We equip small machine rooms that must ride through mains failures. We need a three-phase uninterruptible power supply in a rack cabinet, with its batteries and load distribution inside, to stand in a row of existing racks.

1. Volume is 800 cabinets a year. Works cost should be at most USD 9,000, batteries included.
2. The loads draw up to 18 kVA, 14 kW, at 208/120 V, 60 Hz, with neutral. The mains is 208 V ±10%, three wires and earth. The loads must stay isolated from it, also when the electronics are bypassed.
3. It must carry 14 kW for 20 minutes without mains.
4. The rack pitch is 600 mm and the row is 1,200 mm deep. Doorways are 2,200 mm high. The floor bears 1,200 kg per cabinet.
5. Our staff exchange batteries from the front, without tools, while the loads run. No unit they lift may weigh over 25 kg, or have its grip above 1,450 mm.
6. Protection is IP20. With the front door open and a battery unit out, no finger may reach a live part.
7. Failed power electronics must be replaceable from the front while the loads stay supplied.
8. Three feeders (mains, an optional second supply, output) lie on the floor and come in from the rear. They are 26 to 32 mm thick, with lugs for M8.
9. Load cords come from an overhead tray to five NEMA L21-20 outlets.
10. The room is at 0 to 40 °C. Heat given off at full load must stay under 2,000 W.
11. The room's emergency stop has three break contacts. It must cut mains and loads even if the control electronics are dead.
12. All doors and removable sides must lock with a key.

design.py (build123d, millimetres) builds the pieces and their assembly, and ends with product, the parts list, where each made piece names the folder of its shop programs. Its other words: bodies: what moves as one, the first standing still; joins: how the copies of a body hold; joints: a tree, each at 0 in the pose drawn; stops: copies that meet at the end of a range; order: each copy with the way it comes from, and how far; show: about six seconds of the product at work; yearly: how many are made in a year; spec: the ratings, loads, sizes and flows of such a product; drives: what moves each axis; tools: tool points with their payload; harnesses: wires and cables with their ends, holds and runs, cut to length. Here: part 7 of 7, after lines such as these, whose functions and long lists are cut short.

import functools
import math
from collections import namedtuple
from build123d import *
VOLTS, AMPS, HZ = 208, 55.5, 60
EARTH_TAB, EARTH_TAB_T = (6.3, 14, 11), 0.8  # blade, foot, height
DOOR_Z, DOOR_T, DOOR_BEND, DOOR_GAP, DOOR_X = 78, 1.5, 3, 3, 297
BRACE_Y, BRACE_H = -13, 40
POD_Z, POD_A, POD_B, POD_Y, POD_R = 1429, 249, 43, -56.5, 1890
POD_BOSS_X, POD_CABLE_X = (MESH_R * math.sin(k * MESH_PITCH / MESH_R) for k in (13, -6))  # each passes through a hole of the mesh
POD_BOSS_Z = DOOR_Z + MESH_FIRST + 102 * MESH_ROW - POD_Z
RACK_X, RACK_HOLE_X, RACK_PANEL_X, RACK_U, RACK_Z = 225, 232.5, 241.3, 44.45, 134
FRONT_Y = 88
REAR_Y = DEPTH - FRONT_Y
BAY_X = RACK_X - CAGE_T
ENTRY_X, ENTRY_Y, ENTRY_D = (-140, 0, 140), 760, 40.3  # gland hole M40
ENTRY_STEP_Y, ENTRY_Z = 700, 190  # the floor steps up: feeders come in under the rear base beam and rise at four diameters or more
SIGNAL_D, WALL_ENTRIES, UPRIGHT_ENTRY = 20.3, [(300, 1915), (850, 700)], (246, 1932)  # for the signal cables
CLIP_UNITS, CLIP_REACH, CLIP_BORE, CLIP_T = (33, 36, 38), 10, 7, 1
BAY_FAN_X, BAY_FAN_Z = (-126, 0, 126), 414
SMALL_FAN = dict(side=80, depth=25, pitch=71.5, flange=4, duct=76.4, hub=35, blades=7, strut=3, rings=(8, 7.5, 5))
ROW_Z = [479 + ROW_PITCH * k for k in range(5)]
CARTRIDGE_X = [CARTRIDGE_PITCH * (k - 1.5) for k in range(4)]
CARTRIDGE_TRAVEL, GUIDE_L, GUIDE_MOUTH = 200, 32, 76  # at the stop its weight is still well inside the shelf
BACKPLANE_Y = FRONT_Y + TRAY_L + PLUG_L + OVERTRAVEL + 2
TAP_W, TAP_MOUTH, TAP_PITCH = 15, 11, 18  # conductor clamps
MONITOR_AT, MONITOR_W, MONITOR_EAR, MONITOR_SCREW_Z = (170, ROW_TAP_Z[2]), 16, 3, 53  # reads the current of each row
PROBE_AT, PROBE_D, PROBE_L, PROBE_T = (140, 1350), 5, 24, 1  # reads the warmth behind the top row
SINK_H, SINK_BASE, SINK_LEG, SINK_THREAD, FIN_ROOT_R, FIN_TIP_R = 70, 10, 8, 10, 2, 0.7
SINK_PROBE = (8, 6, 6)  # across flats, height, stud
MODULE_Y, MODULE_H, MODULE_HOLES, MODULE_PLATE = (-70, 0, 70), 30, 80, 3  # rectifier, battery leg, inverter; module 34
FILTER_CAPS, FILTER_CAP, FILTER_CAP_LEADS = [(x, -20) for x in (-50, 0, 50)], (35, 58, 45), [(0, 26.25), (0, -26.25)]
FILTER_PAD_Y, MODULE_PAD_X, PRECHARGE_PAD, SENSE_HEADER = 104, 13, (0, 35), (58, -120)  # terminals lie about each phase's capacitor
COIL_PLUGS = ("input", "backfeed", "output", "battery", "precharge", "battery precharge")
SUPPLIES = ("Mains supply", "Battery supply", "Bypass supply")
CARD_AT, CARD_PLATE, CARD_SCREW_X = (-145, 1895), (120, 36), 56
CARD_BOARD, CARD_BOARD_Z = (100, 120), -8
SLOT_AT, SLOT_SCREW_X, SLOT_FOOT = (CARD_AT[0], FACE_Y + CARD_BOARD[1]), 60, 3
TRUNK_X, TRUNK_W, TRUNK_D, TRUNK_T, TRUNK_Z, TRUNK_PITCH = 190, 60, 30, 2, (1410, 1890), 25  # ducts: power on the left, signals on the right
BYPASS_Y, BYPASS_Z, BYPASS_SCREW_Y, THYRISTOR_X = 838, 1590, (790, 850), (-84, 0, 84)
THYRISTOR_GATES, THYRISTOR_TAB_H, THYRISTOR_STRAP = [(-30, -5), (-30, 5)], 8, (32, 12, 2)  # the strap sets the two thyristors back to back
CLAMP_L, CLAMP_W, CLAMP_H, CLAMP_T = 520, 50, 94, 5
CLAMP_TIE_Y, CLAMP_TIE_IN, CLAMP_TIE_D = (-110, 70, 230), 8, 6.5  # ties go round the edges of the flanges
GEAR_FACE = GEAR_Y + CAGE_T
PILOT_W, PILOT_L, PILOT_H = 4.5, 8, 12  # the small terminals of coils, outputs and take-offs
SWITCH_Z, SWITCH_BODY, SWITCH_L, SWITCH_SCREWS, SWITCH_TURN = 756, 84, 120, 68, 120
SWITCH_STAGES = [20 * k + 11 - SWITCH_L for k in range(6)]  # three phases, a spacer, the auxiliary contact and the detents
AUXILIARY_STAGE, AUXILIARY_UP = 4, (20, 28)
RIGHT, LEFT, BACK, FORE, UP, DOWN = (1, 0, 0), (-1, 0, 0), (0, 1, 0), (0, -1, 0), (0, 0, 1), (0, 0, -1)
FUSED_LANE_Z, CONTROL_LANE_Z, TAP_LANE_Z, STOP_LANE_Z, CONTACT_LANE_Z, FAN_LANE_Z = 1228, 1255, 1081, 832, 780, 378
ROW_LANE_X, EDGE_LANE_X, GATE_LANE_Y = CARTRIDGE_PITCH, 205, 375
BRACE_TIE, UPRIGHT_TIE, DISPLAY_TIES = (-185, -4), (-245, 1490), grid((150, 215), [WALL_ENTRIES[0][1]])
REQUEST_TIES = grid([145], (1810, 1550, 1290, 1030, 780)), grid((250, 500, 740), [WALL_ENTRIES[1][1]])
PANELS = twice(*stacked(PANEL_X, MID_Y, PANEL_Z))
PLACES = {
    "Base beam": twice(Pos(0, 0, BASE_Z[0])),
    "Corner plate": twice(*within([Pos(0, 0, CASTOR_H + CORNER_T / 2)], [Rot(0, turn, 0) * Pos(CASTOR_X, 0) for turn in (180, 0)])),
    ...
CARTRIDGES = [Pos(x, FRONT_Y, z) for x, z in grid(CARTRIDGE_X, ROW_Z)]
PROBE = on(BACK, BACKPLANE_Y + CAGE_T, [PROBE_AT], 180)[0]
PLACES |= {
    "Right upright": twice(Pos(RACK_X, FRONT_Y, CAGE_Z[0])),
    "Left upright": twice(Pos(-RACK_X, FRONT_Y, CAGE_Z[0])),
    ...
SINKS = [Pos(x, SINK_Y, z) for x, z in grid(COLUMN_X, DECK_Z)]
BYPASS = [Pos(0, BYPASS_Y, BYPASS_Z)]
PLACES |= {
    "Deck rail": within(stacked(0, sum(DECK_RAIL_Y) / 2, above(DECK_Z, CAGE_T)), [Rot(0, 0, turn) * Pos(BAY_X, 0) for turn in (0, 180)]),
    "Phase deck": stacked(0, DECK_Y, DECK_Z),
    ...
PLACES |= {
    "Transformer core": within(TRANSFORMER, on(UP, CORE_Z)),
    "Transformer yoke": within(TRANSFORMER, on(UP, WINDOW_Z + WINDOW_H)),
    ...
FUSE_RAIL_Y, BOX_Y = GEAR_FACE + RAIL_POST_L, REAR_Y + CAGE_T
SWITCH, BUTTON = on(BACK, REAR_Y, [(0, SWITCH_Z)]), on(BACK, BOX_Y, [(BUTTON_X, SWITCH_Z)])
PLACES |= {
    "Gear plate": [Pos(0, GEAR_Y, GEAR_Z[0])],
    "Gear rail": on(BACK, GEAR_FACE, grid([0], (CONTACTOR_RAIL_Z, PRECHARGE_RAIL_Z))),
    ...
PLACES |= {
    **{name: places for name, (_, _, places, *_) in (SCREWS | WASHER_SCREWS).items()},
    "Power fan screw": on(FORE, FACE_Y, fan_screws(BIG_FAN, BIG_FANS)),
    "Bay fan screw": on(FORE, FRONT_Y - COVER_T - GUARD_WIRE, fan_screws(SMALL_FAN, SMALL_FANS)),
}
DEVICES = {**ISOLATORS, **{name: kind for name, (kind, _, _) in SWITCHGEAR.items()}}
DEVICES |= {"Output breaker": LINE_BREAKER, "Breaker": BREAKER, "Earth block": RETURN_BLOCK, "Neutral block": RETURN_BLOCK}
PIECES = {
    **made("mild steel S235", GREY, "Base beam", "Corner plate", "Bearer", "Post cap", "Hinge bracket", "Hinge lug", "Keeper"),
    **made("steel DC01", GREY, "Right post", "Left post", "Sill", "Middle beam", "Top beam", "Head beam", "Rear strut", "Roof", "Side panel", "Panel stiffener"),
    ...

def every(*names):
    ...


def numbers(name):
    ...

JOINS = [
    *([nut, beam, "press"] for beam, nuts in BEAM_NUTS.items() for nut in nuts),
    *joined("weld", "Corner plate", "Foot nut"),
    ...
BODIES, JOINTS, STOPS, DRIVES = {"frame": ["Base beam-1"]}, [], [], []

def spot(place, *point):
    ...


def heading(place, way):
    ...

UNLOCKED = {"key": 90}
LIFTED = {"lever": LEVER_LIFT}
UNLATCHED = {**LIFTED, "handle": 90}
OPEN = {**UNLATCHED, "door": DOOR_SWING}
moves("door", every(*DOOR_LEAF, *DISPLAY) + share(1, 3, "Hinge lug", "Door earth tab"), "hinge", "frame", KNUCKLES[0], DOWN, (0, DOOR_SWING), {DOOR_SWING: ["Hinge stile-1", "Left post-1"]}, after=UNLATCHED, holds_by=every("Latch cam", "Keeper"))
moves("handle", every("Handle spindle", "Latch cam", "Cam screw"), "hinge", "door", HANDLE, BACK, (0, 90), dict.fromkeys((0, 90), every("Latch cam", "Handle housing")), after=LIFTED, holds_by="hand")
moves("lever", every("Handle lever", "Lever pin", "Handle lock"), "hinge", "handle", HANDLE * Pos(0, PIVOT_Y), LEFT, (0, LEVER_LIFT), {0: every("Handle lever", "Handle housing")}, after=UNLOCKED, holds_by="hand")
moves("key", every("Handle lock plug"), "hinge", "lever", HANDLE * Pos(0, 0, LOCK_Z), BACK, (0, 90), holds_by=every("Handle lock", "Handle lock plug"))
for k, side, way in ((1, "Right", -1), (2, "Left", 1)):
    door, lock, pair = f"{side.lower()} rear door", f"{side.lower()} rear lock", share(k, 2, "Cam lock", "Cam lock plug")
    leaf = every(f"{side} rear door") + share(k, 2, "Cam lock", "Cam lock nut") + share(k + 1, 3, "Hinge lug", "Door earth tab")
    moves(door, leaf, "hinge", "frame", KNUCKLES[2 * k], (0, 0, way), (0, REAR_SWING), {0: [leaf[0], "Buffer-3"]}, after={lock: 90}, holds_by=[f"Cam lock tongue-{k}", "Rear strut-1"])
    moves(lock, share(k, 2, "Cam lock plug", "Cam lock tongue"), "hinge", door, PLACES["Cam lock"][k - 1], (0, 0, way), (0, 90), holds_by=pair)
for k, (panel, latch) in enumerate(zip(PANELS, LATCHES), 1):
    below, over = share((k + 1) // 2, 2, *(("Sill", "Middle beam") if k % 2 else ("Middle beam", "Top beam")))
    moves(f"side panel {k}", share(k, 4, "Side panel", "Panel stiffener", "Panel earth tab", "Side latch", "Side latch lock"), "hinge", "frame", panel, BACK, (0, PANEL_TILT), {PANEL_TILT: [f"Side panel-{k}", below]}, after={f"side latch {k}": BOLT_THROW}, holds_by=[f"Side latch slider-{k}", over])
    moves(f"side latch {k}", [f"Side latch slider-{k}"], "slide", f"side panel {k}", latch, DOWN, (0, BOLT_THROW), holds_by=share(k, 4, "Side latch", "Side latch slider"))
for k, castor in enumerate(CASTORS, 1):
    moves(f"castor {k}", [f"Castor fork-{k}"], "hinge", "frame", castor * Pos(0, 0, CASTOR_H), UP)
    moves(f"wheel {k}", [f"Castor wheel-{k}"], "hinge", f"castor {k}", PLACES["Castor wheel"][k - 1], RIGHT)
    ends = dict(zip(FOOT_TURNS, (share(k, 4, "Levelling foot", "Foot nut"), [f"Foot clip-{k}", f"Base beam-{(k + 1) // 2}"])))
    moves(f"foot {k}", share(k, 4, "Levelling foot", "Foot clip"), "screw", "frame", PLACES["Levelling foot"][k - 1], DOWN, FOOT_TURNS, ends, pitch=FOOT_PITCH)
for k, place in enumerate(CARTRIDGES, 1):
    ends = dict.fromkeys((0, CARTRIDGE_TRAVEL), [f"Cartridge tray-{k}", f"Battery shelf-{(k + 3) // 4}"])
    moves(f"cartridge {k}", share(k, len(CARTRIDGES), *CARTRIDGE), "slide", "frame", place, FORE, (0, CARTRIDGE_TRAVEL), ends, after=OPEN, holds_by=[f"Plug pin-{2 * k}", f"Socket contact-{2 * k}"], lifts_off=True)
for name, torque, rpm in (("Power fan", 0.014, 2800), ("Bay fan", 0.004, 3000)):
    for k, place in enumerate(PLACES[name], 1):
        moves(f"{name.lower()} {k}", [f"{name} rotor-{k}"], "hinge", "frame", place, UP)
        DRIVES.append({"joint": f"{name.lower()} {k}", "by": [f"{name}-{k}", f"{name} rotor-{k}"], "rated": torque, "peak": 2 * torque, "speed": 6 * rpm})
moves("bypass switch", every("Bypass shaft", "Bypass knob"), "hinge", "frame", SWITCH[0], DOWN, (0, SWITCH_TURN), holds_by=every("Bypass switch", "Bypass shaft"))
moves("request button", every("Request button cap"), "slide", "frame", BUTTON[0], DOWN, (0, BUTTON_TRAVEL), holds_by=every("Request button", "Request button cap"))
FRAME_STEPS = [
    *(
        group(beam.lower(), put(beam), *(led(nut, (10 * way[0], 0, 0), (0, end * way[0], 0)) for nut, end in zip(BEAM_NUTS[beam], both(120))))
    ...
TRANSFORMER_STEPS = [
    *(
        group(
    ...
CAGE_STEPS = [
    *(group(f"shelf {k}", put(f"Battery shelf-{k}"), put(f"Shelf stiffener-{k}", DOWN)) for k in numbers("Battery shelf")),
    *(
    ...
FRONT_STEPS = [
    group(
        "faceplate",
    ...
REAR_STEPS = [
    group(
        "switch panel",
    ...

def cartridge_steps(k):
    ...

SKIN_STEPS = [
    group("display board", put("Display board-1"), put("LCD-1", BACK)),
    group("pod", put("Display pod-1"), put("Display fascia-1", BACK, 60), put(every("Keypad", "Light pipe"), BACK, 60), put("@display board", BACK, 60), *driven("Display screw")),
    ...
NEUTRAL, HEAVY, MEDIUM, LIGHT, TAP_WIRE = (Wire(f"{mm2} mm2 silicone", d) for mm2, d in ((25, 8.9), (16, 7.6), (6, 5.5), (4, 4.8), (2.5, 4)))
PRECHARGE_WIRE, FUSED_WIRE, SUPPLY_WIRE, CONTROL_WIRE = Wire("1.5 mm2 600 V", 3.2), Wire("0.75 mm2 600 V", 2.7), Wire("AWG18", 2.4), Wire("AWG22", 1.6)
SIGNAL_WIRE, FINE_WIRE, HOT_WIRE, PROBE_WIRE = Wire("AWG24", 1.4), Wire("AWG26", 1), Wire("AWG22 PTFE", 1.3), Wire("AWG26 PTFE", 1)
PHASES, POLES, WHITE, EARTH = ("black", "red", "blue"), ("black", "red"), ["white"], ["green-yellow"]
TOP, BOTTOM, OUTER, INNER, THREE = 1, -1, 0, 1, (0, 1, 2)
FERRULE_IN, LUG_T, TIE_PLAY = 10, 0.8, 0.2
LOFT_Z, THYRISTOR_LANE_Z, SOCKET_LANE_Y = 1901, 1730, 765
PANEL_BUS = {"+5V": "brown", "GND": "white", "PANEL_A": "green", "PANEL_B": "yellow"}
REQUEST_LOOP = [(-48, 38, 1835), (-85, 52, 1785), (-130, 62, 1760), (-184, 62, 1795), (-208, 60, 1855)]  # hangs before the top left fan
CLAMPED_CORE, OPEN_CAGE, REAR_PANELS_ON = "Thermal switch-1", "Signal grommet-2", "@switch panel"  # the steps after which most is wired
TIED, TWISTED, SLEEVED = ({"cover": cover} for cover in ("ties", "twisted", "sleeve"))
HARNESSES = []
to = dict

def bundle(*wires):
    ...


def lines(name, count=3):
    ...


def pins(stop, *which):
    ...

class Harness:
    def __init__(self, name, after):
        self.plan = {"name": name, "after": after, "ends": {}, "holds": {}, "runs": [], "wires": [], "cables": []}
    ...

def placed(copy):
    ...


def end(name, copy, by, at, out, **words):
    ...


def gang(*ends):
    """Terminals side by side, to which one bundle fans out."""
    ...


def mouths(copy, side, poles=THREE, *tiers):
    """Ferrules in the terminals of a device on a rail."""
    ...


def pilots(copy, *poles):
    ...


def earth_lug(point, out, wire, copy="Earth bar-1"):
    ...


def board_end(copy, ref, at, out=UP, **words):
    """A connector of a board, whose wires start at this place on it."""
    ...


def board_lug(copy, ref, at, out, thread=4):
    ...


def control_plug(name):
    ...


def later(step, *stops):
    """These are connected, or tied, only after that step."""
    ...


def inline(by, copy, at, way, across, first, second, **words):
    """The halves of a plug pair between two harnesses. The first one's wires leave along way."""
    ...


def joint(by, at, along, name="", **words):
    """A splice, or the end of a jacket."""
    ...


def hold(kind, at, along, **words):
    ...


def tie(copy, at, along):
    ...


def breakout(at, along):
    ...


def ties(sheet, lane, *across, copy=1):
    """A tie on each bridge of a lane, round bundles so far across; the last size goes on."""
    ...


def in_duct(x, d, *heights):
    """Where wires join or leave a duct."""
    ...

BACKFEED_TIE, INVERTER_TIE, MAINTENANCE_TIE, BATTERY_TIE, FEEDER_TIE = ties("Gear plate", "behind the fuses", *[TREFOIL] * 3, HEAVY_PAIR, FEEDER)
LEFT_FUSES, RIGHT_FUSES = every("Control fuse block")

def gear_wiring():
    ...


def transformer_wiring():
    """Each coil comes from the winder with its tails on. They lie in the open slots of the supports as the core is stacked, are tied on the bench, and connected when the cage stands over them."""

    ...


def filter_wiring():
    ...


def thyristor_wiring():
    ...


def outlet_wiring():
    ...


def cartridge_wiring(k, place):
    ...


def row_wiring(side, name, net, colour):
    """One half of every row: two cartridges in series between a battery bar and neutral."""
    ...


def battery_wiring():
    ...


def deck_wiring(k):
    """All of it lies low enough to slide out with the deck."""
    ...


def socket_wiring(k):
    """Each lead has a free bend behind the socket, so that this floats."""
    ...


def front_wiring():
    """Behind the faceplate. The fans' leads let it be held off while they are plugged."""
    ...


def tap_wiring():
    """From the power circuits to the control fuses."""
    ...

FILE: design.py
def fused_wiring():
    """All that is live behind the control fuses. A supply's terminals are earth and its two lines."""
    links, precharge, hold_on = Harness("Control links", OPEN_CAGE), "Precharge contactor-1", "Battery precharge contactor-1"
    for nets, wire, colours, *route in (
        (lines("MAINS_SUPPLY", 2), FUSED_WIRE, PHASES, mouths(LEFT_FUSES, TOP, (1, 2)), 30, -30, mouths("Mains supply-1", BOTTOM, (1, 2))),
        (lines("PRECHARGE"), PRECHARGE_WIRE, PHASES, mouths(LEFT_FUSES, TOP, (3, 4, 5)), 50, -35, mouths(precharge, BOTTOM)),
        (["LIMITED_MINUS", "LIMITED_PLUS"], PRECHARGE_WIRE, POLES, mouths("Precharge resistor-1", TOP, (0, 1)), 42, "xy", mouths(hold_on, TOP, (0, 2))),
        (["BAR_MINUS", "BAR_PLUS"], TAP_WIRE, POLES, mouths(hold_on, BOTTOM, (0, 2)), 70, -28, mouths("Battery contactor-1", TOP, (0, 2), INNER)),
        (["STARTED"], FUSED_WIRE, POLES[1:], mouths(hold_on, TOP, [1]), 20, to(x=126, y=782), to(z=1300), to(y=800, z=1268), "xy", mouths("Battery supply-1", BOTTOM, [2], INNER)),
        (["PE"], PRECHARGE_WIRE, EARTH, mouths("Earth terminal-1", TOP, [0]), 25, to(y=815, z=1220), -30, mouths("Mains supply-1", BOTTOM, [0])),
        (["PE>GND"], PRECHARGE_WIRE, EARTH, mouths("Earth terminal-1", TOP, [1]), 45, to(x=-175, y=786, z=1245), -20, pilots("Bypass supply-1", 0)),
    ):
        links.lay(*route).wire(nets, route[0], route[-1], wire, colours, 0 if colours is EARTH else 1)

    loom, lane = Harness("Fused loom", OPEN_CAGE), ties("Gear plate", "fused", 8, 8.4, 8.4, 10)
    earths, bypass, battery = mouths("Earth terminal-1", TOP, [2], OUTER, INNER), mouths(RIGHT_FUSES, TOP, THREE, OUTER, INNER), mouths(RIGHT_FUSES, TOP, (3, 4, 5), OUTER, INNER)
    bypass_supply, battery_supply = mouths("Bypass supply-1", BOTTOM), mouths("Battery supply-1", BOTTOM)
    resistor, button, contact = mouths("Precharge resistor-1", BOTTOM, (0, 1)), mouths("Start button-1", TOP, [0], OUTER, INNER), mouths(hold_on, BOTTOM, [1])
    corner = breakout((153, lane[-1].at.Y, FUSED_LANE_Z), RIGHT)
    low, high = ties("Gear plate", "start", bundle(FUSED_WIRE, FUSED_WIRE))
    loom.lay(*lane, corner, **TIED).lay(earths, 40, -14, lane[0]).lay(bypass, 35, -14, lane[-1]).lay(battery, 35, -18, corner).lay(button, 25, "xy", low, 85, to(x=high.at.X, y=778, z=1115), to(z=1170), -12, high, "yz", corner)
    loom.lay(bypass_supply, 40, to(x=-135, y=788, z=1236), -25, lane[1]).lay(battery_supply, 40, to(x=178, y=795, z=1238), -16, corner).lay(resistor, 40, to(y=788, z=1245), -30, lane[-1]).lay(contact, 16, to(x=112, y=786, z=1290), to(z=1245), -22, lane[-1])
    loom.wire(["PE"] * 2, earths, [bypass_supply, battery_supply], PRECHARGE_WIRE, EARTH * 2)
    loom.wire(["BYPASS1_LINE", "BYPASS2_LINE"], pins(bypass, 4, 5), pins(bypass_supply, 2, 3), FUSED_WIRE, PHASES, 1)
    loom.wire(["PRECHARGE_MINUS", "PRECHARGE_PLUS"], battery, resistor, PRECHARGE_WIRE, POLES, 1)
    loom.wire(["PRECHARGE_MINUS", "START", "START", "STARTED"], pins(battery, 4, 3, 6) + pins(button, 2), [*pins(battery_supply, 2), button, contact, *pins(battery_supply, 3)], FUSED_WIRE, (*POLES, "red", "red"), 0.4)

    # Up the left duct to the control deck: precharge, bypass voltages, and a twisted pair for each thyristor module
    duct, edge, across = in_duct(-211.5, 11, 1430, 1800), ties("Control deck", "fused", 12, 10), ties("Control deck", "gates", 10, 10, 8)
    contactor, sense = mouths(precharge, TOP), control_plug("bypass sense")
    loom.lay(lane[0], 20, "xy", *ties("Left bay wall", "sense", bundle(*[FUSED_WIRE] * 3)), 115, -24, duct[0], **TIED).lay(contactor, 30, to(y=750), "xy", duct[0], **TIED)
    loom.lay(*duct, **{"in": "Wiring duct-1"}).lay(duct[-1], to(z=LOFT_Z), to(y=695), -20, *edge, "y", *across, **TIED).lay(sense, 40, to(y=350), -24, across[1])
    loom.wire([f"BYPASS{k + 1}_LINE" for k in THREE], bypass, sense, FUSED_WIRE, PHASES)
    lugs = [board_lug("Filter board-1", 12 + k, (x + PRECHARGE_PAD[0], PRECHARGE_PAD[1]), LEFT) for k, (x, _) in enumerate(FILTER_CAPS)]
    loom.wire(lines("SOFT"), contactor, lugs, PRECHARGE_WIRE, PHASES, 1)
    forks = [breakout((x - 35, 788, 1750), RIGHT) for x in THYRISTOR_X[:2]]
    loom.lay(*forks[::-1], to(x=-TRUNK_X), to(y=752), to(x=-208, z=1765), -12, duct[-1], **TIED)
    for k, (lug, module) in enumerate(zip(lugs, every("Thyristor module"))):
        loom.lay(lug, 20, *[to(x=lug.at.X - 38, z=1894 + 4 * k)] * (k > 0), to(x=-200), -14, edge[0])
        gates = gang(*(end(f"gates {k + 1}", module, "spade 2.8", spot(placed(module), *tab, MODULE_H + THYRISTOR_TAB_H), UP) for tab in THYRISTOR_GATES))
        plug = control_plug(f"gates {k}")
        loom.lay(gates, "z", -14, forks[k > 0], **TWISTED).lay(plug, 36, to(y=350), -14, across[-1], **TWISTED).wire([f"GATE{k}A", f"GATE{k}B"], gates, plug, FUSED_WIRE, ("yellow", "orange"), 0.2)


def stop_wiring():
    """The room's button comes to the top of the power-off terminal; each of its three poles has two levels."""
    loops, leads = Harness("Stop loops", OPEN_CAGE), Harness("Thermal switch", CLAMPED_CORE)
    first, second = (mouths("Power-off terminal-1", BOTTOM, [pole], OUTER, INNER) for pole in (0, 1))
    mains, output = mouths("Mains breaker-1", BOTTOM, [3], OUTER, INNER), mouths("Output breaker-1", TOP, [3], OUTER, INNER)
    wall, plate = ties("Right bay wall", "thermal switch", 3), ties("Gear plate", "mains stop", 3)
    edge = [tie("Core clamp-3", spot(placed("Core clamp-3"), CLAMP_W + 2, y, CLAMP_T / 2), BACK) for y in CLAMP_TIE_Y[1:]]
    switch, fork = end("thermal switch", "Thermal switch-1", "lead", spot(placed("Thermal switch-1"), 2, 0, 10), UP), breakout((first.at.X, FUSE_RAIL_Y - 10, STOP_LANE_Z), BACK)
    near, far = inline("Micro-Fit 2", "Core clamp-3", edge[1].at + (2.5, -55, 0), FORE, UP, leads, loops, after="@cage")
    leads.lay(switch, 8, to(x=136, z=322), -25, edge[0], 15, -25, near, **TWISTED).wire(["MAINS_STOP", "WINDING_COOL"], switch, near, HOT_WIRE, ["orange"] * 2)
    loops.lay(far, 25, -15, *later("@cage", edge[1]), 40, "xy", *wall, "z", -12, fork, **TWISTED)
    loops.lay(first, "z", fork, "y", plate[0], 20, to(x=BATTERY_TIE.at.X, y=GEAR_FACE + 2), -20, *plate[1:], 22, "xy", mains, **TWISTED)
    loops.wire(["MAINS_RELEASE", "MAINS_STOP", "WINDING_COOL"], pins(first, 1, 2) + pins(mains, 2), pins(mains, 1) + pins(far, 1, 2), CONTROL_WIRE, ["orange"] * 3)
    loops.lay(second, 75, -30, output, **TWISTED).wire(["OUTPUT_RELEASE", "OUTPUT_STOP"], second, output, CONTROL_WIRE, ["orange"] * 2)


def bay_fan_wiring():
    """The supplies' earth shares the fans' way up the gear plate."""
    feed, leads = Harness("Bay fan feed", OPEN_CAGE), Harness("Bay fans", every("Bay fan screw")[-1])
    wall, plate = ties("Left bay wall", "bay fans", 3), ties("Gear plate", "bay fans", bundle(LIGHT, CONTROL_WIRE, CONTROL_WIRE))
    near, far = inline("Micro-Fit 2", "Left bay wall-1", (6 - BAY_X, 190, FAN_LANE_Z), FORE, UP, leads, feed, after="@bay cover")
    lug, terminal, fuse, minus = earth_lug("supplies", LEFT, LIGHT), mouths("Earth terminal-1", BOTTOM, [2]), mouths(LEFT_FUSES, BOTTOM, [0]), pilots("Mains supply-1", 0)
    feed.lay(far, *wall, "y", to(z=470), -40, plate[0], **TWISTED).lay(lug, 50, -16, plate[0]).lay(*plate[:3], 50, -60, plate[3], **TIED).lay(plate[3], 30, -30, terminal).lay(plate[3], 20, -30, fuse)
    feed.lay(plate[3], 60, to(x=-210, y=776, z=1105), to(z=1250), -18, minus).wire(["GND", "BAY_FANS"], [minus, fuse], far, CONTROL_WIRE, POLES, 0.4).wire(["PE"], lug, terminal, LIGHT, EARTH)
    plus, fuse = pilots("Mains supply-1", 3), mouths(LEFT_FUSES, TOP, [0])
    feed.lay(plus, 16, -70, fuse).wire(["SUPPLY0"], plus, fuse, SUPPLY_WIRE, POLES[1:], 0.4)

    y, corner = FRONT_Y + SMALL_FAN["depth"], SMALL_FAN["pitch"] / 2  # each tie goes through a fan's free corner hole
    lane, splice = [tie(fan, (x - corner, y + 2.5, FAN_LANE_Z), RIGHT) for fan, x in zip(every("Bay fan"), BAY_FAN_X)], joint("splice", (-185, y + 2.5, FAN_LANE_Z), LEFT, row=list(UP), pitch=4)
    leads.lay(*lane[::-1], splice).run(splice, 150, [(-205, 140, FAN_LANE_Z - 50)], near).wire(["GND", "BAY_FANS"], splice, near, CONTROL_WIRE, POLES, 0.4)
    for fan, x, stop in zip(every("Bay fan"), BAY_FAN_X, lane):
        lead = end(fan.lower(), fan, "lead", (x + 26, y, FAN_LANE_Z + 6), BACK)
        leads.lay(lead, 8, -14, stop).wire(["GND", "BAY_FANS"], lead, splice, SIGNAL_WIRE, POLES, 0.13)

def control_wiring():
    """Supplies, coils, contacts and sensors: along the gear plate, up the right duct, and forward over the control deck."""
    loom, pigtail = Harness("Control loom", OPEN_CAGE), Harness("Switch contact", REAR_PANELS_ON)
    lane, duct, deck = ties("Gear plate", "control", 4, 6, 7, 9, 9.5, 10, 11), in_duct(205, 13, 1450, 1730, 1850), ties("Control deck", "control", 13, 13, 13, 12, 10, 8)
    plate, wall, back = ties("Gear plate", "switch contact", 3), ties("Right bay wall", "interlocks", 4), ties("Backplane", "monitor", 4)
    loom.lay(*lane, 48, to(x=209, y=790, z=1305), to(z=1372), -35, duct[0], **TIED).lay(*duct, **{"in": "Wiring duct-2"}).lay(duct[-1], to(z=LOFT_Z + 14), to(x=EDGE_LANE_X, y=685), -22, *deck[:2], 20, -20, *deck[2:], **TIED)

    def tail(name, high=22):
        plug = control_plug(name)
        stop = min((stop for stop in deck if stop.at.Y > plug.at.Y + high), key=lambda stop: stop.at.Y)
        loom.lay(plug, high, to(x=165), -10, stop, **TWISTED)
        return plug

    def branch(start, *steps):
        stop = next(stop for stop in lane if stop.at.X > start.at.X + 12)
        loom.lay(start, *steps, max(start.at.X - stop.at.X, -17), stop, **TWISTED)
        return start

    for k, name in enumerate(SUPPLIES):
        loom.wire([f"SUPPLY{k}", "GND"], branch(pilots(f"{name}-1", 2, 1), 20), tail(name, 36), SUPPLY_WIRE, POLES[::-1], 5)
    for name, copy in zip(COIL_PLUGS, every("Contactor", "Battery contactor", "Precharge contactor", "Battery precharge contactor")):
        coil, nets = pilots(copy, 0, 1), ["HELD" if name == "backfeed" else "ARMED", f"{name.upper().replace(' ', '_')}_COIL"]
        steps = (14, to(y=784, z=FUSED_LANE_Z - 6), to(z=FUSED_LANE_Z + 8)) if coil.way.Z > 0 else (45,)
        loom.wire(nets, branch(coil, *steps), tail(name), CONTROL_WIRE, ("red", "violet"), 0.15)

    stop = mouths("Power-off terminal-1", BOTTOM, [2], OUTER, INNER)
    loom.lay(stop, 24, to(y=850, x=212), "xy", *wall, 35, -48, duct[0], **TWISTED).wire(["ARMED", "LOOP"], stop, tail("power off"), CONTROL_WIRE, ["orange"] * 2, 0.75)
    contact = gang(*(end("switch contact", "Bypass switch-1", "ferrule", (SWITCH_BODY / 2 + 1 - PILOT_L, REAR_Y + SWITCH_STAGES[AUXILIARY_STAGE], SWITCH_Z + up), RIGHT) for up in AUXILIARY_UP))
    near, far = inline("Micro-Fit 2", "Gear plate-1", (138, plate[0].at.Y, CONTACT_LANE_Z), LEFT, UP, pigtail, loom, after=REAR_PANELS_ON)
    pigtail.lay(contact, 19, "y", plate[0], near, **TWISTED).wire(["MAINTENANCE", "GND"], contact, near, CONTROL_WIRE, ("grey", "black"))
    loom.lay(far, plate[1], 14, "xy", wall[0], **TWISTED).wire(["MAINTENANCE", "GND"], far, tail("switch"), CONTROL_WIRE, ("grey", "black"))

    battery = end("battery probe", "Battery probe-1", "lead", spot(PROBE, 0, PROBE_L, PROBE_D / 2), UP)
    sink = end("sink probe", every("Sink probe")[-1], "lead", spot(PLACES["Sink probe"][-1], 0, 0, SINK_PROBE[1]), UP)
    loom.lay(battery, 12, to(x=185, y=738, z=1400), -20, duct[0], **TWISTED).wire(["WARMTH", "GND"], battery, tail("probe"), PROBE_WIRE, ("white", "black"))
    loom.lay(sink, 8, to(y=778), to(x=TRUNK_X), to(y=752, z=1690), -14, duct[1], **TWISTED).wire(["SINK_WARMTH", "GND"], sink, tail("bypass probe"), PROBE_WIRE, ("white", "black"))

    monitor = end("row monitor", "Row monitor-1", "lead", (CARTRIDGE_X[-1] + 1, BACKPLANE_Y + 19, MONITOR_AT[1] + TAP_PITCH * len(ROW_Z) / 2), UP)
    amps = end("current transformer", "Current transformer-1", "lead", spot(placed("Current transformer-1"), 0, DEVICES["Current transformer"][1] / 2, PILOT_H), DOWN)
    loom.lay(monitor, 80, -20, *back, 25, -50, duct[0]).lay(amps, "yz", lane[3])
    currents = dict(zip([*lines("BYPASS_AMPS"), "MIDDLE", "GND"], ("white", "brown", "green", "yellow", "screen")))
    for start, name, kind, cores, aside in ((monitor, "monitor", "2x2x0.14 screened cable", PANEL_BUS, -2), (amps, "bypass amps", "4x0.14 screened cable", currents, 2)):
        plug, strip = control_plug(name), joint("strip", deck[-1].at + (aside, -40, 0), BACK, name)
        loom.lay(strip, deck[-1]).cable(kind, start, strip, cores)
        loom.lay(plug, 22, to(x=165), -16, strip, **TWISTED).wire(list(cores), strip, plug, FINE_WIRE, [colour.replace("screen", "black") for colour in cores.values()], 0.1)

    deck, card = Harness("Control deck", every("Card slot screw")[-1]), end("card slot", "Card slot-1", "lead", (SLOT_AT[0], SLOT_AT[1] + 6, CARD_AT[1] + CARD_BOARD_Z), BACK)
    deck.lay(card, 16, to(x=-95, z=1906), "xy", control_plug("card"), **TWISTED).wire(list(PANEL_BUS), card, control_plug("card"), SIGNAL_WIRE, list(PANEL_BUS.values()), 0.4)
    for board, name, net, *steps in (
        ("Filter board-1", "input sense", "IN", "xy"),
        ("Filter board-2", "output sense", "OUT", to(y=415), -20, *ties("Control deck", "sense", 3), 15, to(x=-35, y=390, z=LOFT_Z + 2), "y", "x"),
    ):
        start = board_end(board, 11, (*SENSE_HEADER, 12.6), keyed="each lead reaches only its own board")
        deck.lay(start, 26, *steps, control_plug(name), **TWISTED).wire([f"SENSE{k + 1}>{net}{k + 1}" for k in THREE], start, control_plug(name), SIGNAL_WIRE, PHASES)


def wall_ties(points, along, d):
    """On the outside of the left wall, away from the power wiring."""
    return [tie("Left bay wall-1", (-RACK_X - TIE_PLAY - d / 2, *point), along) for point in points]


def display_wiring():
    """The pale cable: down the upright in three clips, and round the hinge in a hanging loop to a plug on the door's brace."""
    cable, pigtail, d = Harness("Display cable", every("Clip screw")[-1]), Harness("Display pigtail", every("Display screw")[-1]), CLIP_BORE - 0.5
    (x, z), (y, _), (deck,) = (-UPRIGHT_ENTRY[0] - 3, UPRIGHT_ENTRY[1]), WALL_ENTRIES[0], ties("Control deck", "display", d)
    header, strip, (front, rear) = control_plug("display"), joint("strip", deck.at + (25, 0, 0), RIGHT), wall_ties(DISPLAY_TIES, BACK, d)
    clips = [hold("clip", spot(placed(clip), CLIP_REACH, 0, CLIP_BORE / 2 + CLIP_T), UP, by=clip) for clip in every("Cable clip")[::-1]]
    upright = tie("Left upright-1", (UPRIGHT_TIE[0], FRONT_Y - TIE_PLAY - d / 2, UPRIGHT_TIE[1]), UP)
    brace = hold("tie", (BRACE_TIE[0], BRACE_Y + DOOR_T + 1.5 + d / 2, POD_Z + BRACE_TIE[1]), RIGHT, tie="Door brace-1", after="@door")
    near, far = inline("Micro-Fit 4", "Door brace-1", brace.at + (45, 0, 0), LEFT, UP, cable, pigtail, after="@door")
    cable.lay(header, 22, to(x=-85), -12, strip, **TWISTED).wire(list(PANEL_BUS), header, strip, SIGNAL_WIRE, list(PANEL_BUS.values()), 0.3)
    cable.straight(strip, deck).run(deck, 220, [(-BAY_X + 8, y, z), (-RACK_X - 4, y, z), (-258, y - 35, z)], rear).straight(rear, front)
    cable.run(front, 205, [(x, FRONT_Y + 8, z), (x, FRONT_Y - 4, z), (x + 12, FRONT_Y - 30, z - 30)], clips[0]).straight(*clips).run(clips[-1], 116, [], upright)
    cable.run(upright, 400, [(-242, 66, 1375), (-236, 36, 1295), (-230, 8, 1385)], brace).run(brace, 36.5, [], near)
    cable.cable("white 2x2x0.25 flexible data cable", strip, near, PANEL_BUS, 0.3, d=d)
    board, pod_z = board_end("Display board-1", 1, (POD_CABLE_X, POD_BOSS_Z, -4), BACK), POD_Z + POD_BOSS_Z
    pigtail.run(board, 90, [(POD_CABLE_X, BRACE_Y + 10, pod_z)], far, **TWISTED).wire(list(PANEL_BUS), board, far, FINE_WIRE, list(PANEL_BUS.values()), 0.3)


def request_wiring():
    """The dark cable: a loop before the faceplate, then down and back along the outside of the left wall."""
    (x, z), (y, low), d = (3.5 - UPRIGHT_ENTRY[0], UPRIGHT_ENTRY[1]), WALL_ENTRIES[1], 5
    plug = end("jack", "Signal jack-1", "RJ45", spot(placed("Signal plug-1"), 0, -22, 0), FORE, drawn="Signal plug-1")
    button = end("button", "Request button-1", "screw", spot(BUTTON[0], 0, 0, -40), FORE, row=list(RIGHT), pitch=8)
    down, back = (wall_ties(points, along, d) for points, along in zip(REQUEST_TIES, (UP, BACK)))
    loop = [dict(zip("xyz", point)) for point in REQUEST_LOOP]
    cable = Harness("Request cable", REAR_PANELS_ON).lay(plug, to(y=38), *loop, to(x=x, y=48, z=z), to(y=122), -45, *down, "z", *back)
    cable.run(back[-1], 300, [(-252, y - 30, low), (-RACK_X - 4, y, low), (-BAY_X + 8, y, low), (-140, 825, 740)], button)
    cable.cable("2x0.25 data cable, black", plug, button, {"REQUEST": "brown", "GND": "white"}, 0.01, d=d)


def earth_straps():
    """Each door and side panel is bonded to the frame. A strap pulls off its tab when the panel is to come away."""

    def tab(copy, blade=None):
        y = 0 if blade is None else blade * (EARTH_TAB[1] - EARTH_TAB_T) / 2
        return end(copy.lower(), copy, "spade 6.3", spot(placed(copy), 0, y, EARTH_TAB[2]), heading(placed(copy), UP), row=heading(placed(copy), RIGHT))

    def strap(body, fixed, length, bight, moving):
        Harness(f"Earth strap of {body}", f"@{body}").run(fixed, length, [(fixed.at + moving.at) / 2 + bight], moving).wire(["PE"], fixed, moving, LIGHT, EARTH)

    for k, panel in enumerate(PANELS, 1):
        blade, length, bight = ((1, 380, (-35, 0, -150)), (-1, 220, (-45, 0, 0)))[1 - k % 2]
        strap(f"side panel {k}", tab(f"Frame earth tab-{(k + 1) // 2}", blade), length, tuple(heading(panel, bight)), tab(f"Panel earth tab-{k}"))
    for k, (door, length) in enumerate((("door", 260), ("right rear door", 320), ("left rear door", 320)), 1):
        strap(door, tab(f"Frame earth tab-{k + 2}", 1 if k > 1 else -1), length, (0, 0, 120), tab(f"Door earth tab-{k}"))


for wiring in (gear_wiring, transformer_wiring, filter_wiring, thyristor_wiring, outlet_wiring, battery_wiring):
    wiring()
row_wiring(-1, "left", "BATTERY_MINUS", POLES[0])
row_wiring(1, "right", "BATTERY_PLUS", POLES[1])
for k, place in enumerate(CARTRIDGES, 1):
    cartridge_wiring(k, place)
for k in numbers("Phase deck"):
    deck_wiring(k)
    socket_wiring(k)
for wiring in (front_wiring, tap_wiring, fused_wiring, stop_wiring, bay_fan_wiring, control_wiring, display_wiring, request_wiring, earth_straps):
    wiring()

SCENES = [({}, 0.8), (UNLOCKED, 0.3), (LIFTED, 0.4), (UNLATCHED, 0.5), (OPEN, 1.5), ({"cartridge 14": CARTRIDGE_TRAVEL, "cartridge 7": CARTRIDGE_TRAVEL}, 1.4), ({"cartridge 14": 0, "cartridge 7": 0}, 1.1)]
SHOW = [{"move": {**move, **{drive["joint"]: round(500 * sum(s for _, s in SCENES[: k + 1])) for drive in DRIVES}}, "seconds": seconds, "steady": True} for k, (move, seconds) in enumerate(SCENES)]

product = {
    "name": "Three-phase 20 kVA rack UPS",
    "yearly": 800,
    "pieces": PIECES,
    "bodies": BODIES,
    "joins": JOINS,
    "joints": JOINTS,
    "stops": STOPS,
    "drives": DRIVES,
    "harnesses": HARNESSES,
    "order": [*FRAME_STEPS, *TRANSFORMER_STEPS, *CAGE_STEPS, *FRONT_STEPS, *REAR_STEPS, *(step for k in numbers("Cartridge tray") for step in cartridge_steps(k)), *SKIN_STEPS],
    "show": SHOW,
    "spec": {
        "size": [600, 1075, 1995],
        "grams": 1041000,  # with all twenty cartridges
        "volts": VOLTS,
        "amps": AMPS,
        "hz": HZ,
        "ka": 10,
        "watts_lost": 1240,
        "cooling": "forced air",
        "ip": "IP20",
        "mates": [
            ["Gear rail-1", "DIN rail"],
            ["Contactor-1", "DIN foot"],
            ["Breaker-1", "DIN foot"],
            ["Terminal stud-1", "stud M8"],
            ["Earth stud-1", "stud M8"],
            ["Floor plate-1", "gland hole M40", [0, ENTRY_Y, ENTRY_Z], list(UP)],
            ["Transistor module-1", "module 34"],
            ["Phase sink-1", "sink 34", spot(SINKS[0], 0, 0, SINK_H), list(UP)],
            ["Thyristor module-1", "module 20"],
            ["Bypass sink-1", "sink 20", spot(BYPASS[0], 0, 0, SINK_H), list(UP)],
            ["Switch panel-1", "22 mm hole", spot(BUTTON[0]), list(BACK)],
            ["Request button-1", "22 mm device"],
            ["Cartridge fuse-1", "fuse 10x38"],
            ["Terminal cover-1", "rack 19"],
        ],
        "swap": {"pull": list(FORE), "grip": "Cartridge grip-1", "release": "door", "live": True, "tools": False},
    },
}
